**Background**
A regional plant protection service sprays rice and other low field crops for smallholders. Its knapsack teams are slow in wet paddies and stand in the spray. It will tender for a battery-powered multirotor drone that carries and sprays liquid just above the crop. Two people take it from farm to farm in a pickup and work from narrow bunds and tracks.

**Goals**
- Carry 10 litres of spray liquid, with a take-off mass of no more than 26 kg.
- Fly for 10 minutes at full take-off mass.
- Empty the full tank in under 4 minutes, over a working swath of at least 2.5 m, from 1.3 m above the leaves.
- Have total thrust of at least twice the take-off weight.
- Come down under control after one motor fails.
- Be folded, unfolded and given fresh batteries by hand, without tools.

**Constraints**
- Volume: 3,000 a year.
- Ready to fly, no wider than 2.2 m over everything. Folded, within 1.2 x 1.1 x 0.7 m.
- Power comes from the service's existing lithium packs: 22.2 V, 16 Ah, 25 C, 180 x 71 x 68 mm, 1.9 kg each.
- Survive a level landing at 3 g with a full tank.
- Work from -20 to 50 °C in rain, spray drift and mud. It is hosed down daily and meets common crop chemicals.
- The maker is an agricultural drone firm with its own assembly, wiring and flight test shop. It can call on suppliers of castings, composites, machined parts, springs, plastics, rubber, sheet metal, forgings, tube work, electronics, coatings and catalogue drive and spray components.

**Design reasoning**

**What the brief fixes**

At 26 kg the craft weighs 255 N. Twice that is 510 N of thrust. A level 3 g landing puts 765 N through the gear. The packs set the voltage steps and the size of the battery bay.

**1. Six rotors on one ring**

Four rotors make the simplest craft, but losing one loses control. With six, the rotor opposite a dead one can be shut down. The other four then carry 255 / 4 = 64 N each, against a peak of 100 N, and yaw control is given up. Eight rotors with the same propellers and tip gaps need a ring of 917 mm radius and span 2.42 m, over the limit.

The rotors stand 702 mm from the centre and from each other. Propellers of 590 mm leave 112 mm between tips, and the craft spans 2 x (702 + 295) = 1,994 mm.

**2. Packs in series, motors without gears**

- Hover takes about 3,700 W. Packs in parallel would mean 167 A, and about 600 A at peak, beyond the 400 A that the main plug stands. In series, at 44.4 V, hover takes about 84 A and the peak is about 300 A.
- Each rotor needs 42.5 N and 1.3 N m in hover, and 100 N and 3 N m at full thrust. The 180 rpm/V outrunner is rated for 1.3 N m and peaks at 3, so it drives the hub directly. There is no continuous margin above 26 kg. Whether the rating holds in air of 50 °C must be settled with the motor's supplier; if it doesn't, a larger stator is needed.
- Its 80 A controller draws 14 A in hover and 50 A at most. It is potted in a finned, die-cast pod under the motor.
- Two 6800 bearings carry the shaft. The lower one is fixed and takes the thrust. The upper slides against a wave washer.
- Each blade pulls 2.2 kN on its pin at 5,900 rpm. The pin is held in hub and top plate, so its hollow spigot sees about half of that: 1,100 N / 15.2 mm² = 72 MPa. The blade's nylon eye is the weaker part: 2,200 N / 87 mm² = 25 MPa, before the notch effect of its hole. Its fatigue life, damp and at 50 °C, has to be worked out and proved by spin tests before release.

**3. Arms that fold sideways**

Arms that drop down would swing the spray nozzles inward. Those on the side arms hang 320 mm below the arm and the fold is 325 mm from the centre, so the inner ones would strike the tank. The arms therefore turn 113° in their own plane, and each snaps into a clip on the next arm's hinge.

- The fold is two PA6-GF30 halves that meet on a taper. A ribbed sleeve screws over both and wedges them together. The M5 pivot bolt only guides the swing. Full thrust puts 100 N x 355 mm = 35.5 N m on the sleeve's mouth. The stress that this makes in the nylon halves is still to be calculated.
- The outer arm is a 30 x 1.5 mm carbon tube. At its cross-pin hole it sees 31.8 N m / 749 mm³ = 42 MPa. An aluminium tube of this size would add about 48 g an arm.
- The inner arm is a 40 mm 6063-T6 extrusion with four flats, which stop it turning in its sockets. At the body's face it sees 53.5 N m / 1,600 mm³ = 33 MPa.
- The loom is coiled in the inner tube, because folding draws out 63 mm of it.

**4. One moulded body round a dry well**

Two plates with tube clamps would leave the electronics open to spray. A single PA6-GF30 moulding gives six sockets and a well for the power board. Half rings, above and below in turn, hold each tube, so mould halves form most of the socket. Walls are 3 mm and ribs 1.6 mm. Canopy and belly cover close on foam squeezed from 2 to 1.3 mm, and leads leave through grommets or through rubber seals in the arms.

**5. Tank between the legs, packs in its roof**

Packs on top of the canopy would load it with 112 N in a 3 g landing and put 3.8 kg above the rotors. Instead they lie in a bay in the tank's top, centred under the body, and slide out to the rear. The tank is rotation-moulded HDPE, 2.7 mm thick, because it is hollow with deep recesses. Four ledges rest on rubber bushes on the leg brackets, so its weight does not hang on screws. The full tank, packs and pump weigh 16 kg and bring 470 N in the landing.

The legs are 20 x 1 mm 6061-T6 tubes, leaning 19° to skids 540 mm apart. On average each takes 191 N, which makes about 27 N m at its socket: 27,000 / 270 mm³ = 100 MPa. All of it on one leg would bend the tube. This stays open: the brief names only a level landing, so the buyer must be asked whether landings on bunds call for a thicker tube. A leg comes off once its socket bolt, the leg bolts in both tees of its skid and the clamps on it are undone.

**6. Spray from the sides and the rear**

Nozzles under the front rotors would put spray in the craft's own path, so the front arms carry none. Forks under the side motors hold two nozzles each, and single drops hang under the rear motors. Across the flight line they stand at 351, 602 and 802 mm on each side. Silicone roots let a drop give way when it catches.

The pump gives 3.2 L/min at 0.35 MPa, or 19 W of hydraulic work from a 60 W unit. Hoses run outside the arms: 12 mm on the suction side and 8 mm to the nozzles.

**Making**

- Injection moulded: body, canopy, hinges, sleeves, clips, gear fittings, blades, forks, necks and caps. At 18,000 sets of arm parts a year the tools are well used. Pull directions need draft, and cross holes need slides or drill jigs.
- Die cast in A380: pods and clamp caps, with fins drafted 2°. The pods are then drilled and tapped.
- Turned: stator carrier, bell cap, yoke, spacer, shaft and blade pins. Bearing seats, shaft and press fits need close limits.
- Milled: hub. Routed: avionics deck. Laser cut: battery plate and hub plate.
- Sawn and drilled: inner arms, legs, skids and mast.
- Moulded rubber and silicone: seals, collars, plugs and stem roots. Cut from foam: gaskets and skid sleeves.
- Etched and placed: power board and lamp boards.
- Bought: carbon tubes, stators, magnets, controllers, pump, nozzles, fittings, plugs, fuse and avionics.

**Assembly and service**

1. Fit inserts, power board, leg sockets and belly cover to the body.
2. Push in the inner arms, then add hinges, outer arms, sleeves, pods and motors.
3. Fit the legs. Slide in the complete tank from the front, raise the brackets under its ledges, screw them to it, then clamp them.
4. Add skids, hoses and drops.
5. Fit deck, avionics, mast and canopy.
6. Check the motors' directions, then fit hubs and blades, and the packs last.

For service the tank comes off after the packs are out, its brackets freed, the main plug and two sealed plugs parted and the hoses pulled. A motor lifts off its pod with four screws, and its plug parts as it rises.

**Check against the brief**

- 10 litres within 26 kg: missed on present estimates. The budget is 15.4 kg dry, so 25.4 kg full. The pieces add up to about 16.7 kg, plus 0.8 kg of leads and hoses. Until weight comes out, the fill is limited to about 8.5 litres. Before release for 10 litres the 1.5 kg too much must come out. That is most of what the centre body and the six pods weigh together, so hinges, tank and turned motor parts must get lighter too; how far strength and cooling allow it has to be worked out. Whether a smaller fill would do is for the buyer to decide.
- 10 minutes: to be tested. 16 Ah / 84 A gives 11.4 minutes to empty packs, so 10 minutes leave only 12% of the charge. The power module therefore passes the packs' voltage to the flight controller, which is set to land the craft by itself at 42 V, or 3.5 V a cell, before they run flat. The charge left at that voltage is to be measured, and may cost flying time.
- Tank empty in 4 minutes: met, 10 / 3.2 = 3.1 minutes.
- 2.5 m swath: to be tested in the downwash.
- Twice the weight in thrust: 600 / 255 = 2.35, to be tested on a stand.
- One motor out: to be tested. The four that remain need about 1.3 x 64 / 42.5 = 2.0 N m each, above the 1.3 N m that they can hold for long, so the craft must land at once.
- No tools: met for folding, with sleeves and clips that work by hand. Straps and pack plugs need no tool either, but the plugs lie in a 66 mm gap between packs and body, so the reach is to be tested.
- Width of 2.2 m: met, 1.99 m.
- Folded size: met, about 0.97 x 1.01 x 0.62 m against 1.2 x 1.1 x 0.7 m. The pods fold to a radius of 443 mm, and the forks set the longer side.
- Existing packs: met for size and current, two in series. They take 143 mm of a 164 mm bay, and give 16 x 25 = 400 A for a peak of 300 A. The model has QS10 plugs on them; the buyer has yet to say which plugs they carry.
- 3 g landing: the leg tubes hold, with 100 MPa on average and about 200 MPa if only two legs carry, against a yield strength of 240 MPa. Nylon sockets, brackets and tank ledges are to be tested.
- Temperature, washing and chemicals: to be tested.
- 3,000 a year: the processes suit it; not costed.

Two more trade-offs remain. A blown fuse drops the craft, but without one a short in the main leads could set the packs on fire. So the link between the packs holds a slow 250 A strip fuse, which adds 50 g. The peak of 300 A is 1.2 times its rating, and such a fuse carries 1.35 times for two minutes. With about 10 milliohms in each pack and 3 in leads and plugs, a dead short draws 44.4 / 0.023 = 1,900 A. That is 7.7 times the rating and blows it within a second; the packs' resistance is to be measured, warm and at -20 °C. Fresh packs, at 50.4 V, draw 2,200 A, and the fuse can break 2,500 A; if their resistance proves lower, it must be one that breaks more. The fuse doesn't cover a short across one pack's own leads. That hazard is unsolved: it takes a fuse at each pack, which the buyer has to agree to. The link fuse's box is glued on the rear strap. Once the pack plugs are parted, it swings aside with the opened strap. The moulded taper of the fold will wear, so the sleeve has 5.5 mm of further take-up. At 2° that makes up 0.19 mm on the radius, for wear and moulding tolerance together; how many foldings it lasts in mud is to be tested before release. Two changes named above are not yet in the model: its parts are still the ones that weigh 1.5 kg too much, and its packs have no fuses of their own.

design.py (build123d, millimetres) builds the pieces and their assembly, and ends with product, the parts list, where each made piece names the folder of its shop programs. Its other words: bodies: what moves as one, the first standing still; joins: how the copies of a body hold; joints: a tree, each at 0 in the pose drawn; stops: copies that meet at the end of a range; followers: pushed along until they touch; cables: drawn only; order: each copy with the way it comes from, and how far; show: about six seconds of the product at work; limbs: a latch, tab or flap that bends as part of its piece; yearly: how many are made in a year; spec: the ratings, loads, sizes and flows of such a product; drives: what moves each axis; tools: tool points with their payload; balances: it walks, flies, swims or balances; tolerances: datums, sizes and fits that matter, by piece. Part 1 of 4:

FILE: design.py
"""Six-rotor crop sprayer, 10 litres. x to the right, y forward, z up; the tail faces -y."""

import functools
import math

from build123d import *


DRAFT = 1.0
RIB_DRAFT = 0.6
SHUT_OFF = 3.0
DIE_DRAFT = 2.0
M3_CLEAR, M5_CLEAR, M6_CLEAR = 3.4, 5.1, 6.6
CREST, FLANK = 1.2, 30  # of moulded threads
PILOT, BIG_PILOT = 2.3, 2.8  # for 2.9 and 3.5 tapping screws
SEAL_FOAM, SEAL_GAP, SEAL_SQUEEZE = 2, 1.3, 0.3  # foam gaskets, free and squeezed; what a rubber seal is larger than its seat, a side

# Landing gear
GEAR_D, GEAR_WALL, GEAR_BORE, GEAR_SOCKET_D = 20, 1, 20.2, 26
SKID_X, SKID_LENGTH = 270, 480
FOAM_D, FOAM_LENGTH = 34, 158
SKID_Z = FOAM_D / 2
LEG_Y, LEG_LEAN, LEG_SPAN = 62, 19, 494  # the span runs from the skid's axis to the body's underside
TEE_SEAT, TEE_TOP, TEE_RUN, TEE_BOLT = 12, 46, 36, 32
SOCKET_SEAT, SOCKET_LENGTH, SOCKET_BOLT, SOCKET_FLANGE = 7, 48, 34, 4
SOCKET_SCREWS = [(x, y) for x in (-19, 11) for y in (-18, 18)]
GEAR_PAD = 14  # from a tube's axis to the seat of its cross bolt
LEG_LENGTH = LEG_SPAN - TEE_SEAT - SOCKET_SEAT
LEG_SIN, LEG_COS = math.sin(math.radians(LEG_LEAN)), math.cos(math.radians(LEG_LEAN))
LEG_TOP_X = SKID_X - LEG_SPAN * LEG_SIN

# Centre body; heights from the plane of the arms
BODY_TOP, BODY_CHINE, BODY_BOTTOM = 28, -26, -36
BODY_WALL, BODY_WEB, BODY_RIB = 3, 2.4, 1.6
ARM_Z = SKID_Z + LEG_SPAN * LEG_COS - BODY_BOTTOM
ARMS = range(6)
ARM_STEP = 60
SIDE_FACE, SIDE_HALF, CORNER_FACE, CORNER_HALF, NOTCH_R = 167, 38, 180, 42, 154
WELL = 70  # across half the flats of the hexagonal well
RIB_RINGS, SOCKET_RIB = (100, 123, 146), 27.5
SOCKET_STEPS, SOCKET_WALL = (90, 112, 134, 156), 4  # half rings below and above in turn, in place of a full sleeve
ARM_SCREWS, ARM_SCREW_SEAT = (82, RIB_RINGS[1]), 24
CANOPY_SCREW_R, CANOPY_POST = RIB_RINGS[2], 33
POST_R, POST_ANGLES, BOARD_SEAT = 68, (30, 150, 210, 330), -20
CHINE_SLOTS, CHINE_PITCH, END_RIBS = 5, 7.4, (11, 22, 33)  # under each arm; under nose and tail
COVER_SCREW_R, COVER_WALL, COVER_EDGE, COVER_LIP, COVER_STOP_D = 87, 2, 75, 69.5, 6
LAMP_LEAD_X, LAMP_LEAD_Y, LAMP_LEAD_Z, AERIAL_LEAD_Z = 6.5, -161.5, 14, 18
MAIN_GROMMET, LEAD_GROMMET, AERIAL_GROMMET, LAMP_GROMMET = (14, 10, COVER_WALL), (7, 3.5, COVER_WALL), (6, 3, 2.8), (5, 2, BODY_WEB)  # hole, bore, wall
BOARD_FLATS, BOARD_T = 67, 2.0
DECK_T, DECK_SIZE, DECK_CORNER = 2, (150, 176), 30
DECK_SLOTS, DECK_SLOT = [(0, 44), (0, -36)], (56, 14)

# Canopy; a row is y, the height in the middle, x and height of the ridge, x and height of its foot, the height at the side
CANOPY_Z = ARM_Z + BODY_TOP + SEAL_GAP
CANOPY_WALL, CANOPY_SKIRT, CANOPY_SPAN, CANOPY_RIM, CANOPY_GASKET_W = 2.2, 5, 180, 2.8, 4.5
CANOPY_ROWS = [(-190, 8, 38, 9, 68, 8, 7), (-145, 15, 47, 17, 82, 12, 8), (-95, 24, 58, 27, 97, 14, 9), (-30, 31, 72, 37, 111, 16, 10),
               (40, 33, 82, 42, 119, 17, 10), (100, 27, 70, 32, 106, 15, 9), (145, 18, 54, 19, 87, 12, 8), (190, 8, 40, 9, 70, 8, 7)]
CANOPY_SEAT = ARM_Z + CANOPY_POST - CANOPY_Z
TAIL_NOTCH = (28, 0.5, 3)  # over the tail lamp: width, depth behind the body's outline, height

# Arms; x runs outward from the fold's station
ROTOR_R, FOLD_R, FOLD_OFFSET, FOLD_ANGLE = 702, 325, 32, 113
ROOT_R, ROOT_SIZE, ROOT_CORNER, ROOT_WALL, ROOT_PLAY = 74, 40, 16, 1.2, 0.2
RIVET_HOLE, RIVET_HEAD, RIVET_LENGTH, RIVET_THREAD = 5, 6, 7, 2.5  # for M3 countersunk blind rivet nuts
LOOM_D = (4, 4, 2)  # two supply cores and the signal lead
ROOT_SEAL_HOLES, POD_SEAL_HOLES = [(-4.6, 9), (4.6, 9), (11, 5)], [(-4.6, -3), (4.6, -3), (0, -7)]
COLLAR_D, COLLAR_LENGTH, COLLAR_RIBS = 54, 15, 36
HINGE_MOUTH, HINGE_SEAT, HINGE_HALF = -54, -4, 23.5
ROOT_LENGTH = FOLD_R + HINGE_SEAT - ROOT_R
HINGE_SCREWS, HINGE_SIDE_SCREWS = (-46, -20), (-44, -16)
LUG_GAP, LUG_TOP, LUG_R = 15, 21, 8.5
SCARF_START, SCARF_END, SCARF_D = 6, 56, 36
SCARF_GROOVES, GROOVE_R = (26, 33, 40, 47), 18.6  # core out the thick side, under the sleeve
SHELL_GROOVES, SHELL_GROOVE = (18, 25, 32, 39), 0.5
LOCK_D, LOCK_TAPER, LOCK_START, LOCK_TRAVEL = 43, 2, 22, 36
LOCK_THREAD_D, LOCK_PITCH, LOCK_THREAD, LOCK_TURNS, LOCK_PLAY = 39, 6, 60, 3, 0.4
LOCK_TAKE_UP = 5.5  # how much further the sleeve can go on a taper that is small or worn
SLEEVE_D, SLEEVE_LENGTH, SLEEVE_RIBS, SLEEVE_GRIP = 48, 58, 24, 37
TUBE_D, TUBE_WALL, TUBE_SEAT, TUBE_END, TUBE_PIN, PIN_HOLE = 30, 1.5, 24, -48, 59, 3.9
OUTER_END = LOCK_START + SLEEVE_LENGTH
TUBE_LENGTH = ROTOR_R + TUBE_END - FOLD_R - TUBE_SEAT
EAR_AT, EAR_HALF, EAR_REACH = (0, -33), 17, 5
CLIP_W, CLIP_T, CLIP_LIP, CLIP_LIP_AT = 16, 3, 3, 9.1
JAW_ROOT, JAW_WEB = 42, 4  # 14 N/mm a jaw; the tube pulls out at about 40 N
CLIP_ANGLE = FOLD_ANGLE - ARM_STEP - 90  # square to the neighbour's folded tube
HOSE_D, SUCTION_D, HOSE_CLIP_R, HOSE_CLIP_W, HOSE_CLIP_SCREW, HOSE_CLIP_EYE = 8, 12, 495, 8, 6, 16  # screw and eye: from the tube's surface
MAST_R, MAST_D, MAST_SEAT, MAST_LENGTH, MAST_FOOT_W, MAST_SCREW, MAST_CLAMP = 197, 12, 24, 62, 18, 36, -27.5
ANTENNA_D = 65

# Drive unit; heights from the arm's axis, x outward from the rotor's
POD_R, POD_WALL, POD_TOP, POD_FLOOR, POD_BOTTOM, FIN_TIP = 36, 2.6, 10, -15, -17.2, -22
FIN_PITCH, FIN_T = 5.5, 2.2
NECK_END, NECK_HALF, NECK_FLANGE = -92, 24, 6
CLAMP_SCREWS = [(x, y) for x in (-15 * FIN_PITCH, -10 * FIN_PITCH) for y in (-19.5, 19.5)]
CLAMP_GAP, CLAMP_TOP, CLAMP_END = 0.8, 6, -36.5
CARRIER_SCREWS, CARRIER_SEAT = [(x, y) for x in (-4 * FIN_PITCH, 4 * FIN_PITCH) for y in (-19.5, 19.5)], 4.5
DROP_SCREW = 3 * FIN_PITCH
POD_PIN, POD_PIN_HOLE, POD_DRAIN, POD_DRAIN_D, LOOM_NOTCH_R = -12 * FIN_PITCH, 3.98, (FIN_PITCH / 2, 30.7), 2.5, 12.5
POD_SEAL = (6, 19, 2.5)  # in the tube, in the notch, wall
LAMP_X, LAMP_SIZE, LAMP_WALL, LAMP_WIRE_Z = 42, (11, 28, 13), 1.4, -4
LAMP_BOARD = (7, 23, 1.0)
MOTOR_D, CARRIER_PILOT_D, CARRIER_FOOT, CARRIER_DECK, POST_D, POST_STEP_D, POST_TOP = 69.6, 47, 8, 15, 25, 28, 37
PHASE_X, PHASE_PITCH, PHASE_HOLE_D, PHASE_LEAD_D = -18.5, 6.5, 5, 3.5  # 14 AWG, to an MR60 plug
PHASE_HOLES = [(PHASE_X, k * PHASE_PITCH) for k in (-1, 0, 1)]
BEARING_D, BEARING_W, BEARING_SHOULDER, SHAFT_D = 19, 5, 16.5, 10  # 6800
FIXED_SEAT, SLIDING_SEAT, PRELOAD_GAP = BEARING_D - 0.015, BEARING_D + 0.01, 1.2  # lower and upper; a wave washer lies under the upper ring
SPACER_BORE, SPACER_LENGTH = 10.2, POST_TOP - CARRIER_FOOT - 2 * BEARING_W
STATOR_D, STATOR_Z, STATOR_H, STATOR_SLOTS, MAGNETS, AIR_GAP = 62, 20, 15, 24, 28, 0.4
YOKE_Z, YOKE_TOP, YOKE_GROOVE = 16, 42, (36, 38, 0.4)
YOKE_BORE, YOKE_SEAT, YOKE_PRESS, BOND_GAP = 66.6, 65.6, 0.07, 0.03  # the cap's fit carries the motor's torque: spigot js6, seat JS6
BELL_UNDER, BELL_TOP, BELL_BOSS_D, BELL_BOSS, BELL_NOSE_D = 38.5, 43, 30, 37.5, 12.6
SHAFT_HEAD_D, SHAFT_HEAD, SHAFT_PILOT_D, SHAFT_TOP, PRESS = 13, 41.5, 8, 46, 0.03
SHAFT_END = CARRIER_FOOT + 0.5  # short of the lower ring's face, so that the screw clamps inner rings and spacer
HUB_SCREWS = [(x, y) for x in (-5, 5) for y in (-11, 11)]
HUB_BASE, HUB_GAP, HUB_PLATE, HUB_BAR, HUB_END_R = 4, 8, 3, (17.6, 32), 10
BLADE_PIN_D, PIN_HEAD_D, PIN_HEAD_H, PIN_SPIGOT_D, PIN_PLAY = 8, 9.6, 1.2, 6, 0.05
HUB_FLANK, HUB_BAR_R = 60, 3
BLADE_PIVOT, BLADE_ROOT_D, BLADE_ROOT_T, BLADE_WASHER, BLADE_EDGE, BLADE_FOLD = 20, 22, 6.3, 0.5, 0.9, (-101.5, 100)
BLADE_CAMBER = 0.02  # of the chord, over what the thickness gives
BLADE_Z = BELL_TOP + HUB_BASE + HUB_GAP - BLADE_WASHER - BLADE_ROOT_T / 2
BLADE_NECK_X, BLADE_NECK_W, BLADE_NECK_Y = 15.5, 17, 0.2  # as thick as the root; its flanks meet the hub's bar when the blade is folded
# distance from the pivot, chord, pitch angle, thickness, sweep and, near the root, the edges' thickness; 590 mm across, 9 inch pitch
BLADE_ROWS = [(BLADE_NECK_X, BLADE_NECK_W, 0, BLADE_ROOT_T, BLADE_NECK_Y, BLADE_ROOT_T),
              (24, 19, 2, BLADE_ROOT_T, 0, 5.5), (48, 38, 16, 6.2, -2, 2.4), (78, 52, 19, 5.0, -4), (112, 52, 15, 4.0, -4),
              (160, 44, 11, 3.4, -3), (210, 35, 9, 2.8, -2), (250, 26, 7.5, 2.2, -2), (275, 15, 7, 1.6, -4)]
BLADE_HEEL, ROTOR_HEADING = -10.2, -20

# Spray drops; heights from the pod's underside
STEM_D, STEM_BORE, STEM_TOP, STEM_LENGTH, STEM_BOLT = 18, 16, -25, 160, 14
BOOT_LENGTH, BOOT_FLANGE, BOOT_BORE, STEM_PAD = 55, 4, 17.5, 12.5
FORK_HALF, FORK_DROP, FORK_SOCKET, FORK_RING, NOZZLE_NECK = 100, 43, 30, 14, 16
NOZZLE_LENGTH = 70
FORK_ARMS, LANCE_ARMS = (0, 3), (4, 5)

# Tank; heights from the floor. Corners are those of the core, round which the skin stands at TANK_ROUND.
TANK_WALL, TANK_ROUND, TANK_TOP, TANK_BOTTOM = 2.7, 8, 368, 206
TANK_BELT = [(48, -152, 262), (108, -120, 297), (148, -82, 311), (148, 128, 311), (104, 204, 311), (46, 246, 311)]
TANK_CORNERS = [(68, -123, 334), (100, -98, TANK_TOP - TANK_ROUND), (123, -78, TANK_TOP - TANK_ROUND), (123, 100, TANK_TOP - TANK_ROUND),
                (84, 124, TANK_TOP - TANK_ROUND), (40, 232, 342), (62, -78, TANK_BOTTOM + TANK_ROUND), (62, 140, TANK_BOTTOM + TANK_ROUND),
                (104, -60, 252), (104, 132, 252), (44, 215, 262)]
BAY_Z, BAY_HALF, BAY_FRONT = 340, 82, 114
NECK_LENGTH, NECK_WALL, FILLER_BOSS_D, OUTLET_FLANGE_D = 20, 3, 100, 54  # the necks are moulded apart and spin welded on
FILLER_Y, FILLER_D, FILLER_TOP, FILLER_MOUTH = 180, 96, 393, 78  # upright neck
OUTLET_Y, OUTLET_D, OUTLET_END, OUTLET_MOUTH = 108, 42, TANK_BOTTOM - NECK_LENGTH, 30
NECK_RIB, NECK_PITCH, NECK_THREAD, NECK_TURNS = 2, 5, 3.5, 2  # the single-start thread of both necks
CAP_PLAY, CAP_CLEAR, CAP_RELIEF, CAP_TURN = 0.8, 0.7, 6, 1080  # a cap's land centres its gaskets, and ends clear of the neck
VENT_D, VENT_ROOF, VENT_SEAT, VENT_PRESS = 8, 5.5, 5, 0.2  # the seat of the one-way valve under the vent
CAP_WALL, STRAINER_RIM, ELBOW_THREAD, ELBOW_PITCH = 3, 1, 13.16, 1.337  # G1/4
GASKET_T, FILLER_GASKET, OUTLET_GASKET = 2, 3, 2.5  # as squeezed; free, of foam; free, of soft rubber
OUTLET_STACK = 2 * GASKET_T + STRAINER_RIM
DAMPER_T, TAB_T, HANGER_X, LEDGE_Z = 4, 4.4, 131, 298  # the tank sits on its brackets by four ledges under the belt
DAMPER_D, DAMPER_WAIST, DAMPER_BORE, DAMPER_SQUEEZE = 18, 12, 8, 0.5
MOUNT_STACK = 2 * DAMPER_T + TAB_T
BRACKET_Z, PLUG_BRACKET_Z, LEG_CLIP_Z = LEDGE_Z - DAMPER_T - TAB_T, 412, 378
BRACKET_X = SKID_X - (BRACKET_Z - SKID_Z) * LEG_SIN / LEG_COS
BRACKET_ENDS, BRACKET_BOLT, BRACKET_EAR = (-17, 13), (17, -2), 5
HANGERS = [(x, y) for x in (-HANGER_X, HANGER_X) for y in (-LEG_Y, LEG_Y)]
PLATE_T, PLATE_SIZE, PLATE_SCREWS = 1.5, (154, 212), [(x, y) for x in (-60, 60) for y in (-98, 98)]
STRAP_X, STRAP_Y, STRAP_W, STRAP_T = 72.3, (-45, 45), 25, 1.5
BATTERY = (71, 180, 68)
BATTERY_X, BATTERY_PAD = 36, 5  # the pads carry the packs over the plate's screw heads
TANK_CLEAR, TANK_WASHER = 7, 1.6  # for M4 screws in the tank's inserts, whose places stray
PUSH_FIT = 0.04  # of plugs and caps that are pushed home by hand
PUMP_AT, PUMP_SCREWS = (-20, 10), [(x, y) for x in (-26, 26) for y in (-32, 32)]
INSERT_DEPTH, HANGER_INSERT_D, PLATE_INSERT_D = 8, 10, 10  # the battery plate bears on its inserts, round its wide holes
RADAR_Y, RADAR_LEAN, RADAR_INSERT, RADAR_SCREWS = -134, 10, 6, [(x, z) for z in (282, 296) for x in (-28, 28)]  # for an obstacle radar, which isn't fitted


def polar(r, angle):
    return r * math.cos(math.radians(angle)), r * math.sin(math.radians(angle))


def slope(angle):
    return math.tan(math.radians(angle))


def rod(start, way, d, length, draft=0.0):
    """A round peg from start along way, d across at its root and narrowing by the draft."""
    base = Plane(start, z_dir=way)
    return Solid.make_cone(d / 2, d / 2 - length * slope(draft), length, base) if draft else Solid.make_cylinder(d / 2, length, base)


def pilot(mouth, way, d, depth):
    """A cored hole for a tapping screw, d across where the screw bites."""
    return rod(mouth, way, d + 0.1, depth, RIB_DRAFT)


def turned(points, axis=Axis.Z, mode=Mode.ADD):
    """Revolves an outline of (radius, height) in the part that is being built."""
    revolve(Face(Wire.make_polygon([(r, 0, h) if axis == Axis.Z else (h, 0, r) for r, h in points])), axis, mode=mode)


def block(x0, x1, y0, y1, z0, z1):
    return Solid.make_box(x1 - x0, y1 - y0, z1 - z0, Plane((x0, y0, z0)))


UP, DOWN = (0, 0, 1), (0, 0, -1)
LOW = (Align.CENTER, Align.CENTER, Align.MIN)
HIGH = (Align.CENTER, Align.CENTER, Align.MAX)


# ---------------------------------------------------------------- centre body and canopy

def body_plan():
    """Corners of the body: a face for each arm, flat at nose and tail, notched beside the side arms."""
    mid, half = Vector(polar(CORNER_FACE, ARM_STEP)), Vector(polar(CORNER_HALF, ARM_STEP + 90))
    quarter = [(SIDE_FACE, SIDE_HALF), polar(NOTCH_R, ARM_STEP / 2), tuple(mid - half)[:2], tuple(mid + half)[:2]]
    front = quarter + [(-x, y) for x, y in reversed(quarter)]
    return front + [(-x, -y) for x, y in front]


def nose_y():
    return max(y for _, y in body_plan())


def inset(corners, by):
    """A counter-clockwise polygon with each side moved inward."""
    points, out = [Vector(c) for c in corners], []
    for a, b, c in zip(points[-1:] + points[:-1], points, points[1:] + points[:1]):
        n, m = (Vector(0, 0, 1).cross(side).normalized() for side in (b - a, c - b))
        out.append(b + (n + m) * (by / (1 + n.dot(m))))
    return out


def stacked(corners, levels):
    """A faceted solid over a polygon, through (height, inset) levels."""
    return Solid.make_loft([Wire.make_polygon([p + Vector(0, 0, z) for p in inset(corners, by)]) for z, by in levels], ruled=True)


def oblong(x0, x1, y0, y1):
    return [(x0, y0), (x1, y0), (x1, y1), (x0, y1)]


def well_plan():
    return [polar(WELL / math.cos(math.radians(30)), 30 + ARM_STEP * k) for k in ARMS]


def root_section(grow=0.0):
    with BuildSketch() as section:
        RectangleRounded(ROOT_SIZE + 2 * grow, ROOT_SIZE + 2 * grow, ROOT_CORNER + grow)
    return section.sketch


def root_bar(x0, x1, grow=0.0):
    """The inner tube's outside, grown, from x0 to x1."""
    return Solid.extrude(Plane.YZ.offset(x0) * root_section(grow).face(), (x1 - x0, 0, 0))


def arm_face(k):
    return CORNER_FACE if k % 3 else SIDE_FACE


def socket_windows(k):
    """The room for an inner tube, as windows that open upward (1) and downward (-1) in turn; the first has a notch for the loom."""
    half, flat, high = (ROOT_SIZE + ROOT_PLAY) / 2, ROOT_SIZE / 2 - ROOT_CORNER, 40
    ends = [(ROOT_R - half * slope(DRAFT), DRAFT), *[(u, SHUT_OFF) for u in SOCKET_STEPS], (arm_face(k) - SOCKET_WALL, DRAFT)]

    def opening(half, low, side):
        wide = half + (high - low) * slope(DRAFT)
        return Solid.extrude(Face(Wire.make_polygon([(WELL - 2, y, side * z) for y, z in ((-half, low), (half, low), (wide, high), (-wide, high))])), (130, 0, 0))

    windows = []
    for i, ((u0, lean0), (u1, lean1)) in enumerate(zip(ends, ends[1:])):
        side = -1 if i % 2 else 1
        corners = [(u0 - z * slope(lean0), z) for z in (high, -high)] + [(u1 + z * slope(lean1), z) for z in (-high, high)]
        wedge = Solid.extrude(Face(Wire.make_polygon([(u, -high, side * z) for u, z in corners])), (0, 2 * high, 0))
        windows.append((side, (root_bar(WELL - 2, WELL + 128, ROOT_PLAY / 2) + opening(half, -flat, side)) & wedge))
    ahead = stacked([(WELL - 1, -high), (WELL + 9, -high), (WELL + 9, high), (WELL - 1, high)], [(-20, 20 * slope(SHUT_OFF)), (0, 0), (high, 0)])
    notch = (rod((WELL - 2, 0, 0), (1, 0, 0), 32, 8) + opening(16, 0, 1)) & ahead
    return windows + [(1, notch)]


def socket_mouth(k):
    """The hole in the outer wall. On the corner arms it leans toward y, under the collar"""
    lean, start = slope(90 - ARM_STEP) * k, arm_face(k) - SOCKET_WALL - 0.5
    shift = (arm_face(k) - start) * lean
    with BuildSketch(Plane.YZ.offset(start)) as mouth:
        with Locations((-shift / 2, 0)):
            RectangleRounded(ROOT_SIZE + ROOT_PLAY + 0.2 + shift, ROOT_SIZE + ROOT_PLAY + 0.2, ROOT_CORNER + ROOT_PLAY)
    return Solid.extrude(mouth.sketch.face(), (5.5, 5.5 * lean, 0))


def cover_screws():
    return [polar(COVER_SCREW_R, 30 + ARM_STEP * k) for k in ARMS]


def lead_holes():
    """Mouth, way in and diameter: for the antenna's lead in the left front notch; for the tail lamp's behind the lamp, and in the pad over it."""
    a, b = (Vector(-x, y) for x, y in body_plan()[:2])
    inward = (b - a).cross(Vector(UP)).normalized()
    return [((a + b) / 2 + (Vector(UP) + inward * slope(DRAFT)) * AERIAL_LEAD_Z, inward, AERIAL_GROMMET[0]),
            (Vector(LAMP_LEAD_X, LAMP_LEAD_Y, BODY_TOP), Vector(DOWN), LAMP_GROMMET[0]), (Vector(LAMP_LEAD_X, -nose_y(), LAMP_LEAD_Z), Vector(0, 1, 0), 3)]


def leg_screws():
    return [(sx * (LEG_TOP_X + x), sy * LEG_Y + y) for sx in (-1, 1) for sy in (-1, 1) for x, y in SOCKET_SCREWS]


def body_cells():
    """The cells between the ribs: over the sockets and the inner fans, over the leg pads, and under the nose and tail pads."""
    def rib(a, b):
        a, b = Vector(a), Vector(b)
        side = Vector(0, 0, 1).cross(b - a).normalized() * (BODY_RIB / 2)
        return Face(Wire.make_polygon([a - side, b - side, b + side, a + side]))

    def on_arm(k, u, v):
        return Vector(u, v).rotate(Axis.Z, ARM_STEP * k)

    far, ribs = 200, []
    for k in (0, 1):
        ribs += [rib(on_arm(k, WELL, v), on_arm(k, far, v)) for v in (-SOCKET_RIB, 0, SOCKET_RIB)]
        ribs += [rib(on_arm(k, u, -SOCKET_RIB), on_arm(k, u, SOCKET_RIB)) for u in RIB_RINGS]
    # Fans toward nose and tail; a frame through the four screws of each leg.
    ribs += [rib((0, WELL), (0, far))] + [rib(on_arm(1, u, SOCKET_RIB), (0, u + SOCKET_RIB * slope(15))) for u in RIB_RINGS]
    (x0, y0), *_, (x1, y1) = sorted(p for p in leg_screws() if min(p) > 0)
    ribs += [rib((x, SOCKET_RIB), (x, y1)) for x in (x0, x1)] + [rib((WELL + 1, y0), (x1, y0)), rib((x0, y1), (far, y1))]
    ribs.append(rib((x0, y1), on_arm(1, Vector(x0, y1).rotate(Axis.Z, -ARM_STEP).X, -SOCKET_RIB)))
    field = Face(Wire.make_polygon(inset(body_plan(), BODY_WALL))) - Face(Wire.make_polygon(inset(well_plan(), -BODY_WALL)))
    quarter = field & Face(Wire.make_polygon([(0, 0), (far, 0), (far, far), (0, far)]))
    webbed, leg_pad, end_pad = [], [], []
    for cell in Compound(quarter.faces()).cut(*ribs).faces():
        c = cell.center()
        across = c.rotate(Axis.Z, -ARM_STEP)
        if cell.area > 3.5 * cell.outer_wire().length / 2:
            (leg_pad if c.Y > SOCKET_RIB and across.Y < -SOCKET_RIB else end_pad if across.Y > SOCKET_RIB and across.X > RIB_RINGS[1] else webbed).append(cell)
    return webbed, leg_pad, end_pad


@functools.cache
def centre_body_moulding():
    """One ribbed moulding with six sockets round an open well."""
    lean, chine = slope(DRAFT), BODY_CHINE - BODY_BOTTOM
    webbed, leg_pad, end_pad = body_cells()

    def pockets(cells, mouth, floor):
        up = [c if c.normal_at().Z * (floor - mouth) > 0 else -c for c in cells]
        return [Solid.extrude_taper(Pos(0, 0, mouth) * c, (0, 0, floor - mouth), RIB_DRAFT) for c in up]

    def hanging(corners, top, side=1):
        """A rib (1) or a slot (-1) from a height down to the underside."""
        return stacked(corners, [(BODY_BOTTOM, 0), (top, side * (BODY_BOTTOM - top) * slope(RIB_DRAFT))])

    sockets = [[window for _, window in socket_windows(k)] + [socket_mouth(k)] for k in (0, 1)]
    hull = stacked(body_plan(), [(BODY_BOTTOM, chine), (BODY_CHINE, -BODY_CHINE * lean), (0, 0), (BODY_TOP, BODY_TOP * lean)])
    with BuildPart() as quarter:
        add(hull)
        add(block(0, 200, 0, 200, -50, 50), mode=Mode.INTERSECT)
        add(stacked(well_plan(), [(BODY_BOTTOM, BODY_BOTTOM * lean), (0, 0), (BODY_TOP, -BODY_TOP * lean)]), mode=Mode.SUBTRACT)
        # Ribs stand up and down from a web in the plane of the arms; the leg pads are closed below, nose and tail above.
        tub = stacked(body_plan(), [(BODY_BOTTOM + BODY_WALL, chine + 1), (BODY_CHINE + 2, 2), (BODY_TOP + 1, 2)])
        add(pockets(webbed, BODY_TOP, BODY_WEB / 2) + pockets(webbed, BODY_BOTTOM, -BODY_WEB / 2) + pockets(end_pad, BODY_BOTTOM, BODY_TOP - BODY_WEB)
            + [(p & tub).solid() for p in pockets(leg_pad, BODY_TOP, BODY_BOTTOM + BODY_WALL)], mode=Mode.SUBTRACT)
        # The chine is ribbed at nose and tail, and slotted under each arm.
        add([hanging(oblong(x - BODY_RIB / 2, x + BODY_RIB / 2, nose_y() - chine - 1, nose_y() - 2), BODY_TOP - 1) & hull for x in END_RIBS])
        half, slot = (CHINE_SLOTS * CHINE_PITCH + BODY_RIB) / 2, (CHINE_PITCH - BODY_RIB) / 2
        for k in (0, 1):
            inner, outer = arm_face(k) - chine - 1, arm_face(k) - BODY_WALL
            slots = [hanging(oblong(inner, outer, v - slot, v + slot), -6, -1) for v in ((i - CHINE_SLOTS // 2) * CHINE_PITCH for i in range(CHINE_SLOTS))]
            add((Rot(0, 0, ARM_STEP * k) * hanging(oblong(inner - BODY_RIB, outer + 1, -half, half), -8).cut(*slots)) & hull)
            with Locations(Rot(0, 0, ARM_STEP * k)):
                add(root_bar(WELL + 1.5, arm_face(k) - 1.5, 2.7))
                add([rod((u, 0, -ROOT_SIZE / 2), DOWN, 10.6, 16, RIB_DRAFT) for u in ARM_SCREWS])
                add(rod((CANOPY_SCREW_R, 0, ROOT_SIZE / 2), UP, 8.4, CANOPY_POST - ROOT_SIZE / 2, DRAFT))
        # Posts for deck and power board, tied to the well's corner; bosses for the leg sockets and the belly cover.
        post = polar(POST_R, POST_ANGLES[0])
        for end in (BODY_TOP, BOARD_SEAT):
            add(rod((*post, 0), (0, 0, end), 7.2, abs(end), RIB_DRAFT))
            with BuildSketch(Plane.XY.rotated((0, 0, POST_ANGLES[0]))):
                with Locations((POST_R + 7.5, 0)):
                    Rectangle(15, 2.6)
            extrude(amount=end, taper=RIB_DRAFT)
        bosses = [p for p in leg_screws() if min(p) > 0]
        beside, ahead = cover_screws()[:2]
        add([rod((*p, BODY_BOTTOM + 2), UP, 8.2, 15, DRAFT) for p in (*bosses, beside)] + [rod((*ahead, 0), DOWN, 7.6, -BODY_BOTTOM, RIB_DRAFT)])
        add([pilot((*p, BODY_BOTTOM), UP, BIG_PILOT, 14.5) for p in bosses] + [pilot((*p, BODY_BOTTOM), UP, PILOT, 14.5) for p in (beside, ahead)]
            + [pilot((*post, BODY_TOP), DOWN, PILOT, 20), pilot((*post, BOARD_SEAT), UP, PILOT, 18)], mode=Mode.SUBTRACT)
        for k in (0, 1):
            with Locations(Rot(0, 0, ARM_STEP * k)):
                for room in sockets[k]:
                    add(room, mode=Mode.SUBTRACT)
                add([rod((CANOPY_SCREW_R, 0, CANOPY_POST), DOWN, 4, 8)] + [rod((u, 0, -ARM_SCREW_SEAT), DOWN, 6.6, 13, -DRAFT) for u in ARM_SCREWS], mode=Mode.SUBTRACT)
                add([rod((u, 0, -ARM_SCREW_SEAT), UP, M3_CLEAR, 6) for u in ARM_SCREWS], mode=Mode.SUBTRACT)
        add(block(0, 200, 0, 200, -50, 50), mode=Mode.INTERSECT)
    with BuildPart() as body:
        add(quarter.part)
        mirror(about=Plane.YZ)
        mirror(about=Plane.XZ)
    return body.part


def make_centre_body():
    with BuildPart() as body:
        add(centre_body_moulding())
        add([through(mouth, inward, d, 4) for mouth, inward, d in lead_holes()], mode=Mode.SUBTRACT)
    return body.part


def canopy_skin(wall=0.0):
    """The canopy's outside, or with a wall the room under it."""
    sections = []
    for y, middle, ridge_x, ridge, foot_x, foot, side in CANOPY_ROWS:
        half = [(ridge_x * 0.45, middle), (ridge_x, ridge), (foot_x, foot), (CANOPY_SPAN, side)]
        line = [Vector(x, y, z - wall * 1.08) for x, z in [(-x, z) for x, z in reversed(half)] + half]
        edges, last = [], line[0]
        for a, b, c in zip(line, line[1:], line[2:]):
            start, end = b + (a - b) * 0.22, b + (c - b) * 0.22
            edges += [Edge.make_line(last, start), Edge.make_bezier(start, b, end)]
            last = end
        under = [last, line[-1], Vector(CANOPY_SPAN, y, -5), Vector(-CANOPY_SPAN, y, -5), line[0]]
        sections.append(Wire(edges + [Edge.make_line(a, b) for a, b in zip(under, under[1:])]))
    with BuildPart() as skin:
        add(stacked(body_plan(), [(-wall, wall - 1 - wall * slope(3)), (CANOPY_SKIRT - wall * 0.4, wall - 0.7), (CANOPY_SKIRT + 45 - wall * 0.4, wall + 44)]))
        add(Solid.make_loft(sections), mode=Mode.INTERSECT)
    return skin.part


def canopy_notch():
    wide, deep, high = TAIL_NOTCH
    return stacked(oblong(-wide / 2, wide / 2, -nose_y() - 6, deep - nose_y()), [(-1, 0), (high, (high + 1) * slope(5))])


@functools.cache
def make_canopy():
    screws = [polar(CANOPY_SCREW_R, ARM_STEP * k) for k in ARMS]
    with BuildPart() as room:
        add(canopy_skin(CANOPY_WALL))
        add(stacked(body_plan(), [(z, CANOPY_RIM + z * slope(2)) for z in (-5, 50)]), mode=Mode.INTERSECT)  # a broad rim for the gasket
        add([rod((*p, CANOPY_SEAT), UP, 10.4, 25, -DRAFT) for p in screws], mode=Mode.SUBTRACT)
    with BuildPart() as canopy:
        add(canopy_skin())
        add(room.part, mode=Mode.SUBTRACT)
        add([rod((*p, CANOPY_SEAT + CANOPY_WALL), UP, 6.8, 25, -DRAFT) for p in screws] + [canopy_notch()], mode=Mode.SUBTRACT)
        add([rod((*p, CANOPY_SEAT - 1), UP, M3_CLEAR + 0.4, 5) for p in screws], mode=Mode.SUBTRACT)
    return canopy.part


def make_canopy_gasket():
    """Stuck on the body's rim"""
    with BuildPart() as gasket:
        with BuildSketch():
            Polygon(*body_plan(), align=None)
            Polygon(*inset(body_plan(), CANOPY_GASKET_W), align=None, mode=Mode.SUBTRACT)
        extrude(amount=SEAL_FOAM)
    return gasket.part


def cover_outline():
    with BuildSketch() as plan:
        RegularPolygon(COVER_EDGE, 6, major_radius=False, rotation=30)
        with Locations(*cover_screws()):
            Circle(COVER_STOP_D)
    return plan.sketch


def cover_holes():
    """Place and grommet of each lead that leaves the well: the two main lugs' sleeves, the pump's supply, the spray signals."""
    return [((x, y + math.copysign(LUG_REACH, y)), MAIN_GROMMET) for x, y in TERMINALS] + [(p, LEAD_GROMMET) for p in (PUMP_PADS, SIGNAL_HOLE)]


def make_belly_cover():
    """Shuts the well from below. Six stops set its gasket's squeeze, its lip enters the well, and a wall stands between the two poles"""
    with BuildPart() as cover:
        extrude(cover_outline(), amount=-COVER_WALL)
        with BuildSketch():
            with Locations(*cover_screws()):
                Circle(COVER_STOP_D / 2)
        extrude(amount=SEAL_GAP)
        with BuildSketch():
            RegularPolygon(COVER_LIP, 6, major_radius=False, rotation=30)
            RegularPolygon(COVER_LIP - BODY_RIB, 6, major_radius=False, rotation=30, mode=Mode.SUBTRACT)
        extrude(amount=3)
        with BuildSketch():
            Rectangle(38, BODY_RIB)
        extrude(amount=12, taper=DRAFT)
        add([through((*p, 0), UP) for p in cover_screws()] + [through((*p, 0), UP, grommet[0]) for p, grommet in cover_holes()], mode=Mode.SUBTRACT)
    return cover.part


def make_cover_gasket():
    """Stuck on the belly cover, round its lip"""
    with BuildPart() as gasket:
        with BuildSketch():
            add(cover_outline())
            RegularPolygon(COVER_LIP + 0.3, 6, major_radius=False, rotation=30, mode=Mode.SUBTRACT)
            with Locations(*cover_screws()):
                Circle(COVER_STOP_D / 2, mode=Mode.SUBTRACT)
        extrude(amount=SEAL_FOAM)
    return gasket.part


def make_avionics_deck():
    with BuildPart() as deck:
        with BuildSketch() as plan:
            RectangleRounded(*DECK_SIZE, DECK_CORNER)
            with Locations(*DECK_SLOTS):
                SlotOverall(*DECK_SLOT, mode=Mode.SUBTRACT)
            with Locations(*[polar(POST_R, a) for a in POST_ANGLES]):
                Circle(M3_CLEAR / 2, mode=Mode.SUBTRACT)
        extrude(amount=DECK_T)
    return deck.part


def board_plan():
    return [polar(BOARD_FLATS / math.cos(math.radians(30)), 30 + ARM_STEP * k) for k in ARMS]


TERMINALS, TERMINAL, TERMINAL_PINS, TERMINAL_PITCH, TERMINAL_HOLE = [(0, 22), (0, -22)], (13, 13, 8), 5, 2.54, 1.6  # plus and minus
BOARD_HOLE = 3.2
SIGNAL_HOLE, SIGNAL_HOLE_D = (-46, -24), 9
SOCKET_R, XT60_PITCH, XT60_PIN = 42, 7.2, 4.5
PUMP_PADS, MODULE_PADS, WIRE_PITCH, WIRE_HOLE = (-46, 24), (0, -45), 4.8, 1.6


def make_power_board():
    """Lies in the well"""
    with BuildPart() as board:
        with BuildSketch():
            Polygon(*board_plan(), align=None)
            with Locations(*[polar(POST_R, a) for a in POST_ANGLES]):
                Circle(BOARD_HOLE / 2, mode=Mode.SUBTRACT)
            with Locations(*TERMINALS), GridLocations(TERMINAL_PITCH, TERMINAL_PITCH, TERMINAL_PINS, TERMINAL_PINS):
                Circle(TERMINAL_HOLE / 2, mode=Mode.SUBTRACT)
            with Locations(SIGNAL_HOLE):
                Circle(SIGNAL_HOLE_D / 2, mode=Mode.SUBTRACT)
            with PolarLocations(SOCKET_R, len(ARMS)), GridLocations(0, XT60_PITCH, 1, 2):
                Circle(XT60_PIN / 2, mode=Mode.SUBTRACT)
            with Locations(PUMP_PADS, MODULE_PADS), GridLocations(WIRE_PITCH, 0, 2, 1):
                Circle(WIRE_HOLE / 2, mode=Mode.SUBTRACT)
        extrude(amount=BOARD_T)
    return board.part


# ---------------------------------------------------------------- tank

def pillow(corners, radius):
    """The hull of some corners, grown all round by a radius."""
    core = ConvexPolyhedron(corners, mode=Mode.PRIVATE).clean().solid()
    return core.offset_3d([], radius, kind=Kind.ARC)


def both_sides(corners):
    return [(s * x, y, z) for x, y, z in corners for s in (1, -1)]


def radar_back(z):
    """The y of the rear recess's back wall, which leans in toward the top."""
    return RADAR_Y + (z - RADAR_SCREWS[0][1]) * slope(RADAR_LEAN)


def tank_inserts():
    """Mouth, way in and hole diameter of each brass insert."""
    return ([((x, y, LEDGE_Z), UP, HANGER_INSERT_D) for x, y in HANGERS] + [((x, y, BAY_Z), DOWN, PLATE_INSERT_D) for x, y in PLATE_SCREWS]
            + [((PUMP_AT[0] + x, PUMP_AT[1] + y, TANK_BOTTOM), UP, 5) for x, y in PUMP_SCREWS]
            + [((x, radar_back(z), z), (0, *polar(1, -RADAR_LEAN)), 5) for x, z in RADAR_SCREWS])


def helix_rib(root_d, tip_d, lead, degrees, z, start=0):
    """A right-handed trapezoidal thread rib, its root sunk into the wall; z is its height at the angle 0."""
    root, tip, z = root_d / 2, tip_d / 2, z + lead * start / 360
    sunk, foot = root + math.copysign(0.4, root - tip), CREST / 2 + (abs(tip - root) + 0.4) * slope(FLANK)
    section = Face(Wire.make_polygon([(sunk, 0, z - foot), (tip, 0, z - CREST / 2), (tip, 0, z + CREST / 2), (sunk, 0, z + foot)]))
    return Solid.sweep(section, Wire([Edge.make_helix(lead, lead * degrees / 360, root, (0, 0, z))]), is_frenet=True).rotate(Axis.Z, start)


def flank_step(male_d, female_d):
    """How far a nut's rib lies behind the screw's, flank on flank."""
    return CREST + (male_d - female_d) / 2 * slope(FLANK) + 0.03


def make_neck(d, flange_d, mouth):
    """Its origin is the end that the gasket lies on. A spigot centres it in the tank's mouth while its flange is welded."""
    r, foot, spigot = d / 2 - NECK_RIB, -NECK_LENGTH, mouth / 2 - 0.1
    with BuildPart() as neck:
        turned([(r - NECK_WALL, 0), (r, 0), (r, foot + NECK_WALL), (flange_d / 2, foot + NECK_WALL - 0.4), (flange_d / 2, foot), (spigot, foot), (spigot - 0.3, foot - TANK_WALL),
                (spigot - 2.2, foot - TANK_WALL), (spigot - 2.1, foot + NECK_WALL), (r - NECK_WALL - 0.3, foot + NECK_WALL)])
        add(helix_rib(2 * r, d, NECK_PITCH, 360 * NECK_TURNS, -NECK_THREAD, 15 - 360 * NECK_TURNS))
    return neck.part


def make_filler_neck():
    return make_neck(FILLER_D, FILLER_BOSS_D, FILLER_MOUTH)


def make_outlet_neck():
    return make_neck(OUTLET_D, OUTLET_FLANGE_D, OUTLET_MOUTH)


def cap_bore(d):
    return d + CAP_PLAY - 2 * NECK_RIB


def cap_rib_z(d, gap):
    """The height of a cap's rib at the angle 0, when its seat stands a gap off the neck's end."""
    return -gap - NECK_THREAD - flank_step(d, cap_bore(d))


def cap_thread(d, gap, depth):
    """From the relief under the seat to the rim."""
    low = cap_rib_z(d, gap) - 3 * NECK_PITCH
    turns = [helix_rib(d + CAP_PLAY, cap_bore(d), NECK_PITCH, 360, low, 360 * k + 15) for k in range(5)]
    return [rib for turn in turns if (rib := turn & block(-d, d, -d, d, -depth, CAP_CLEAR - gap - CAP_RELIEF))]


@functools.cache
def tank_core():
    """The faceted body, less the battery bay, the radar's recess, the hand holds and the pockets for the brackets; the skin stands TANK_ROUND off it."""
    r = 5
    bay = both_sides([(x, y, z) for x, z, front in ((BAY_HALF - r, BAY_Z + r, BAY_FRONT - r), (BAY_HALF + 16, BAY_Z + 50, BAY_FRONT)) for y in (-200, front)])
    recess = both_sides([(41, radar_back(278) - r, 278), (45, -175, 276), (37, radar_back(300) - r, 300), (41, -175, 308)])
    horn = [(x, radar_back(z) - r - 1, z) for x, z in ((19, 290), (35, 290), (19, 324), (33, 324))] + [(x, -175, z) for x, z in ((17, 290), (38, 290), (17, 334), (36, 334))]
    scoop = [(x, y * half, z) for x, half, z in ((128, 18, 329), (190, 30, 325), (116, 28, 385), (190, 40, 385)) for y in (-1, 1)]
    saddle = [(x, y * half, z) for x in (60, 150) for half, z in ((14, 357), (24, 385)) for y in (-1, 1)]
    roof, back = LEDGE_Z - r, HANGER_X - DAMPER_D / 2 - 1
    pockets = [[(x, middle + y * half, z) for x, half, z in ((back, 10, roof), (190, 18, roof), (back - 5, 15, 230), (190, 23, 230)) for y in (-1, 1)] for middle in (-LEG_Y, LEG_Y)]
    with BuildPart() as core:
        ConvexPolyhedron(both_sides(TANK_BELT + TANK_CORNERS))
        for corners in [bay, recess] + [[(s * x, y, z) for x, y, z in tool] for tool in (horn, scoop, saddle, *pockets) for s in (1, -1)]:
            add(pillow(corners, r + TANK_ROUND), mode=Mode.SUBTRACT)
    return core.part.solid()


@functools.cache
def tank_skin(wall=0.0):
    """The tank's outside, or with a wall the room in it."""
    grooves = [both_sides([(STRAP_X - 1, y + dy, z) for dy in (-14, 14) for z in (BAY_Z + 3, BAY_Z + 8)]) for y in STRAP_Y]
    body = tank_core().offset_3d([], TANK_ROUND - wall, kind=Kind.ARC)
    with BuildPart() as skin:
        add(body)
        add([pillow(corners, 5 + wall) for corners in grooves], mode=Mode.SUBTRACT)
        r, top = FILLER_BOSS_D / 2 - wall, FILLER_TOP - NECK_LENGTH - wall
        boss = rod((0, FILLER_Y, top), DOWN, 2 * r, 35)
        add(boss.fillet(3.6 - wall, [boss.edges().filter_by(GeomType.CIRCLE).sort_by(Axis.Z)[-1]]))
        fillet([e for e in skin.edges() if abs(math.hypot((p := e @ 0.5).X, p.Y - FILLER_Y) - r) < 0.01 and top - p.Z > 5 and abs((e % 0.5).Z) < 0.9], 1.5 + wall)
        for mouth, way, d in tank_inserts():
            pin = rod(Vector(mouth) - Vector(way) * 2, way, d + 2 * wall, (INSERT_DEPTH if way[2] in (1, -1) else RADAR_INSERT) + 3 + wall)
            add(pin.fillet(wall, [pin.edges().filter_by(GeomType.CIRCLE).sort_by_distance(mouth)[-1]]) if wall else pin, mode=Mode.SUBTRACT)
    return skin.part


@functools.cache
def make_tank():
    with BuildPart() as tank:
        add(tank_skin())
        add(tank_skin(TANK_WALL), mode=Mode.SUBTRACT)
        add([rod((0, FILLER_Y, FILLER_TOP - NECK_LENGTH), DOWN, FILLER_MOUTH, 8), rod((0, OUTLET_Y, TANK_BOTTOM), UP, OUTLET_MOUTH, 8)], mode=Mode.SUBTRACT)
    return tank.part


CAP_DEPTH, OUTLET_CAP_DEPTH, CAP_SKIRT = 17.5, 20, 1.8


def fill_cap_moulding():
    """Its origin is the face that presses the gasket. A vent button stands in the middle, with the seat of its valve under it."""
    bore, r, seat = cap_bore(FILLER_D) / 2, (FILLER_D + CAP_PLAY) / 2 + CAP_SKIRT, VENT_ROOF - VENT_SEAT
    with BuildPart() as cap:
        turned([(bore - 0.4, 0), (bore - 0.2, -CAP_DEPTH), (r + 0.3, -CAP_DEPTH), (r, 1), (r - 2, CAP_WALL), (14, CAP_WALL), (13.5, 8), (1, 8), (1, VENT_ROOF),
                (VENT_D / 2, VENT_ROOF), (VENT_D / 2, seat), (5.5, seat), (5.8, VENT_ROOF), (10.5, VENT_ROOF), (11.2, 0)])
        with BuildSketch(Plane.XY.offset(-CAP_DEPTH)):
            with PolarLocations(r - 0.4, 12):
                RectangleRounded(2.6, 13, 1.2)
        extrude(amount=CAP_DEPTH, taper=DRAFT)
        with BuildSketch(Plane.XY.offset(CAP_WALL)) as panels:
            Circle(r - 9)
            Circle(19, mode=Mode.SUBTRACT)
            with PolarLocations(r / 2, 3, 90):
                Rectangle(r, 12, mode=Mode.SUBTRACT)
            fillet(panels.vertices(), 3)
        extrude(amount=-0.8, mode=Mode.SUBTRACT)
    return cap.part


def make_fill_cap():
    with BuildPart() as cap:
        add(fill_cap_moulding())
        add(rod((0, 0, CAP_CLEAR - GASKET_T), DOWN, FILLER_D + CAP_PLAY, CAP_DEPTH), mode=Mode.SUBTRACT)
        add(cap_thread(FILLER_D, GASKET_T, CAP_DEPTH))
    return cap.part


def outlet_cap_moulding():
    """Its origin is the face that presses the strainer's rim between two gaskets; the elbow screws into its middle."""
    bore, r = cap_bore(OUTLET_D) / 2, (OUTLET_D + CAP_PLAY) / 2 + CAP_SKIRT
    with BuildPart() as cap:
        turned([(5.6, 0), (bore - 0.45, 0), (bore - 0.2, OUTLET_CAP_DEPTH), (r + 0.4, OUTLET_CAP_DEPTH), (r, -1.5), (r - 1.5, -CAP_WALL), (10.3, -CAP_WALL), (10, -8), (5.4, -8)])
        with BuildSketch(Plane.XY.offset(OUTLET_CAP_DEPTH)):
            with PolarLocations(r + 0.1, 16):
                Circle(1.3)
        extrude(amount=2 - OUTLET_CAP_DEPTH, taper=DRAFT)
    return cap.part


def make_outlet_cap():
    with BuildPart() as cap:
        add(outlet_cap_moulding())
        add([rod((0, 0, 0), DOWN, ELBOW_THREAD, 9), rod((0, 0, OUTLET_STACK - CAP_CLEAR), UP, OUTLET_D + CAP_PLAY, OUTLET_CAP_DEPTH)], mode=Mode.SUBTRACT)
        add([Rot(0, 180, 0) * rib for rib in cap_thread(OUTLET_D, OUTLET_STACK, OUTLET_CAP_DEPTH)])
    return cap.part


def plate_slots():
    """Middle, length, width and angle of each slot: a herringbone, a centre line and pairs at the edges for the straps."""
    slots = [((s * 33, y), 44, 5, s * 35) for s in (-1, 1) for y in range(-72, 73, 16)]
    slots += [((0, y), 30, 4, 90) for y in (-60, 0, 60)]
    return slots + [((s * x, y), STRAP_W + 6, 3.5, 90) for s in (-1, 1) for x in (65, STRAP_X) for y in (*STRAP_Y, 0)]


def make_battery_plate():
    with BuildPart() as plate:
        with BuildSketch():
            RectangleRounded(*PLATE_SIZE, 10)
            for middle, length, width, angle in plate_slots():
                with Locations(middle):
                    SlotOverall(length, width, rotation=angle, mode=Mode.SUBTRACT)
            with Locations(*PLATE_SCREWS):
                Circle(TANK_CLEAR / 2, mode=Mode.SUBTRACT)
        extrude(amount=PLATE_T)
    return plate.part


# ---------------------------------------------------------------- landing gear; built for the right side, upright

LEG_UP = Vector(-LEG_SIN, 0, LEG_COS)

LEG_OUT = Vector(LEG_COS, 0, LEG_SIN)


def cross_pads(at, way, reach=GEAR_PAD, d=9.0):
    """Seats for the head and the nut of a cross bolt."""
    return [rod(at, Vector(way) * s, d, reach, DRAFT) for s in (1, -1)]


def through(at, way, d=M3_CLEAR, reach=30):
    return rod(Vector(at) - Vector(way) * reach, way, d, 2 * reach)


SOCKET_HEEL, SOCKET_HOLE, TAB_TIP = -26, 3.9, -55


def leg_socket_bore(beyond=0.0):
    """Parallel where the leg seats, with a long lead-in."""
    lead = SOCKET_LENGTH - SOCKET_SEAT - 29
    return [rod(LEG_UP * -SOCKET_SEAT, -LEG_UP, GEAR_BORE, SOCKET_LENGTH + beyond), rod(LEG_UP * (lead - SOCKET_LENGTH), -LEG_UP, GEAR_BORE, lead + beyond, -RIB_DRAFT)]


def leg_socket_core():
    return rod(LEG_UP * -SOCKET_SEAT, LEG_UP, GEAR_D - 2 * GEAR_WALL + 0.2, 12, -DRAFT)


def leg_socket_moulding():
    """Its origin is where the leg's axis meets the body's underside."""
    thick = SOCKET_FLANGE + SOCKET_SCREWS[-1][1] * slope(RIB_DRAFT)
    with BuildPart() as socket:
        with BuildSketch(Plane.XZ):
            Polygon((SOCKET_HEEL, -thick), (18, -thick), (18, thick), (SOCKET_HEEL - 2 * thick * slope(LEG_LEAN), thick), align=None)
        extrude(amount=24, both=True, taper=RIB_DRAFT)
        add(rod(LEG_UP * 4, -LEG_UP, GEAR_SOCKET_D + 1, SOCKET_LENGTH + 4))
        with BuildSketch(Plane.XZ):
            Polygon((-25, -2), (-25, -SOCKET_FLANGE - 1), (-1, -36), (22, -27), (17.5, -SOCKET_FLANGE - 1), (17.5, -2), align=None)
        extrude(amount=1.4, both=True)
        add(cross_pads(LEG_UP * -SOCKET_BOLT, (0, 1, 0)))
        split(bisect_by=Plane.XY, keep=Keep.BOTTOM)
        for room in (*leg_socket_bore(), leg_socket_core(), through(LEG_UP * -SOCKET_BOLT, (0, 1, 0))):
            add(room, mode=Mode.SUBTRACT)
    return socket.part


def make_leg_socket():
    with BuildPart() as socket:
        add(leg_socket_moulding())
        add([rod((x, y, 0), DOWN, SOCKET_HOLE, SOCKET_FLANGE + 1) for x, y in SOCKET_SCREWS], mode=Mode.SUBTRACT)
    return socket.part


LEG_HOLES = (TEE_BOLT - TEE_SEAT, LEG_LENGTH + SOCKET_SEAT - SOCKET_BOLT)


def make_leg():
    """Along z from its foot; the lower bolt lies along x, the upper along y."""
    with BuildPart() as leg:
        with BuildSketch():
            Circle(GEAR_D / 2)
            Circle(GEAR_D / 2 - GEAR_WALL, mode=Mode.SUBTRACT)
        extrude(amount=LEG_LENGTH)
        add([through((0, 0, LEG_HOLES[0]), (1, 0, 0)), through((0, 0, LEG_HOLES[1]), (0, 1, 0))], mode=Mode.SUBTRACT)
    return leg.part


def make_skid_tee():
    """The skid runs along y, the leg comes down z."""
    with BuildPart() as tee:
        Cylinder(GEAR_SOCKET_D / 2 + 0.3, TEE_RUN, rotation=(90, 0, 0))
        Cylinder(GEAR_SOCKET_D / 2, TEE_TOP, align=LOW)
        add(cross_pads((0, 0, 0), (1, 0, 0)) + cross_pads((0, 0, TEE_BOLT), (1, 0, 0)))
        add([through((0, 0, 0), (0, 1, 0), GEAR_BORE), rod((0, 0, TEE_SEAT), UP, GEAR_BORE, TEE_TOP)], mode=Mode.SUBTRACT)
        add([through((0, 0, z), (1, 0, 0)) for z in (0, TEE_BOLT)], mode=Mode.SUBTRACT)
    return tee.part


def make_skid_tube():
    with BuildPart() as skid:
        with BuildSketch(Plane.XZ):
            Circle(GEAR_D / 2)
            Circle(GEAR_D / 2 - GEAR_WALL, mode=Mode.SUBTRACT)
        extrude(amount=SKID_LENGTH / 2, both=True)
        add([through((0, y, 0), (1, 0, 0)) for y in (-LEG_Y, LEG_Y)], mode=Mode.SUBTRACT)
    return skid.part


FOAM_BORE = 19.5


def make_skid_sleeve():
    with BuildPart() as sleeve:
        with BuildSketch():
            Circle(FOAM_D / 2)
            Circle(FOAM_BORE / 2, mode=Mode.SUBTRACT)
        extrude(amount=FOAM_LENGTH)
    return sleeve.part


def make_skid_plug():
    r = GEAR_D / 2 - GEAR_WALL + 0.2
    with BuildPart() as plug:
        turned([(0, 1.5), (5, 1.5), (5.5, -14), (r - 1, -14), (r, -12), (r, 0), (15, 0), (14.8, 3), (12, 5), (0, 5)])
    return plug.part


def leg_bracket_moulding():
    """A slit collar on a leg, with a level tab that points inward. Its origin is on the leg's axis, level with the tab's underside."""
    low, high = BRACKET_ENDS
    bolt = LEG_OUT * BRACKET_BOLT[0] + LEG_UP * BRACKET_BOLT[1]
    with BuildPart() as bracket:
        add(rod(LEG_UP * low, LEG_UP, GEAR_SOCKET_D, high - low))
        with BuildSketch(Plane.XZ):
            Polygon((TAB_TIP, 0), (0, 0), (0, TAB_T), (TAB_TIP - TAB_T * slope(LEG_LEAN), TAB_T), align=None)
        extrude(amount=12, both=True, taper=RIB_DRAFT)
        with BuildSketch(Plane.XZ):
            Polygon((-35, 2), (-35, -0.6), (-8, -18), (-5.5, -18), (-10, 2), align=None)
        extrude(amount=1.8, both=True)
        with BuildSketch(Plane(bolt, x_dir=LEG_OUT, z_dir=(0, -1, 0))):
            with Locations((-1.5, 0)):
                RectangleRounded(13, 16, 3)
        extrude(amount=BRACKET_EAR, both=True, taper=DRAFT)
        add(through((0, 0, 0), LEG_UP, GEAR_D), mode=Mode.SUBTRACT)
        add(rod(LEG_UP * high, -LEG_UP, GEAR_D + 1.2, 2, 30), mode=Mode.SUBTRACT)
        with BuildSketch(Plane((0, 0, 0), x_dir=LEG_OUT, z_dir=LEG_UP)):
            Rectangle(25, 1.6, align=(Align.MIN, Align.CENTER))
        extrude(amount=20, both=True, mode=Mode.SUBTRACT)
        add(through(bolt, (0, 1, 0)), mode=Mode.SUBTRACT)
    return bracket.part


def make_leg_bracket():
    with BuildPart() as bracket:
        add(leg_bracket_moulding())
        add(through((HANGER_X - BRACKET_X, 0, 0), UP, DAMPER_WAIST), mode=Mode.SUBTRACT)
    return bracket.part


# ---------------------------------------------------------------- arms

def root_holes():
    """The rivet nuts of the inner tube: place along it from its inner end, and the side."""
    holes = [(u - ROOT_R, DOWN) for u in ARM_SCREWS] + [(FOLD_R + x - ROOT_R, side) for x in HINGE_SCREWS for side in (UP, DOWN)]
    return holes + [(FOLD_R + x - ROOT_R, (0, s, 0)) for x in HINGE_SIDE_SCREWS for s in (1, -1)]


def make_inner_tube():
    with BuildPart() as tube:
        add(root_bar(0, ROOT_LENGTH))
        add(root_bar(0, ROOT_LENGTH, -ROOT_WALL), mode=Mode.SUBTRACT)
        add([rod((x, 0, 0), side, RIVET_HOLE, ROOT_SIZE) for x, side in root_holes()], mode=Mode.SUBTRACT)
        add([rod(Vector(x, 0, 0) + Vector(side) * (ROOT_SIZE / 2), -Vector(side), RIVET_HEAD, 1, 45) for x, side in root_holes()], mode=Mode.SUBTRACT)
    return tube.part


def loom_holes(places):
    return [through((0, *p), (1, 0, 0), d, 90) for p, d in zip(places, LOOM_D)]


def make_root_seal():
    """A dished bung in the inner tube's mouth. A knife slit to each hole lets the loom in"""
    with BuildPart() as seal:
        add(root_bar(0, 4.4, SEAL_SQUEEZE - ROOT_WALL))
        add([root_bar(2, 4.4, -ROOT_WALL - 2), *loom_holes(ROOT_SEAL_HOLES)], mode=Mode.SUBTRACT)
    return seal.part


def make_root_collar():
    r = COLLAR_D / 2
    with BuildPart() as collar:
        turned([(0, 0), (r - 1, 0), (r - 1.3, COLLAR_LENGTH - 3), (r - 3.5, COLLAR_LENGTH), (0, COLLAR_LENGTH)])
        with BuildSketch():
            with PolarLocations(r - 1.1, COLLAR_RIBS):
                Circle(1.1)
        extrude(amount=COLLAR_LENGTH - 4, taper=DRAFT)
        extrude(root_section(-0.15), amount=COLLAR_LENGTH, mode=Mode.SUBTRACT)
    return collar.part


SEAT_LENGTH = 29  # of a moulded socket that is parallel; the rest opens out toward the mouth


def hinge_socket(beyond=0.0):
    """The room for the inner tube."""
    start, grow = HINGE_SEAT - SEAT_LENGTH, ROOT_PLAY / 2
    length = start - HINGE_MOUTH + beyond
    mouth = Solid.make_loft([(Plane.YZ.offset(start - x) * root_section(grow + x * slope(RIB_DRAFT))).wire() for x in (0, length)], ruled=True)
    return [root_bar(start, HINGE_SEAT, grow), mouth, rod((HINGE_SEAT, 0, 0), (1, 0, 0), 37.4, -HINGE_SEAT, 8)]


def scarf(grow=0.0, start=0.0):
    """The cone on which the two halves meet."""
    return rod((SCARF_END, 0, 0), (-1, 0, 0), SCARF_D + grow, SCARF_END - start, RIB_DRAFT)


def lock_cone(start):
    """The taper that both halves make together, and that the sleeve wedges on."""
    return rod((start, 0, 0), (1, 0, 0), LOCK_D + 2 * (LOCK_START - start) * slope(LOCK_TAPER), SCARF_END - start, LOCK_TAPER)
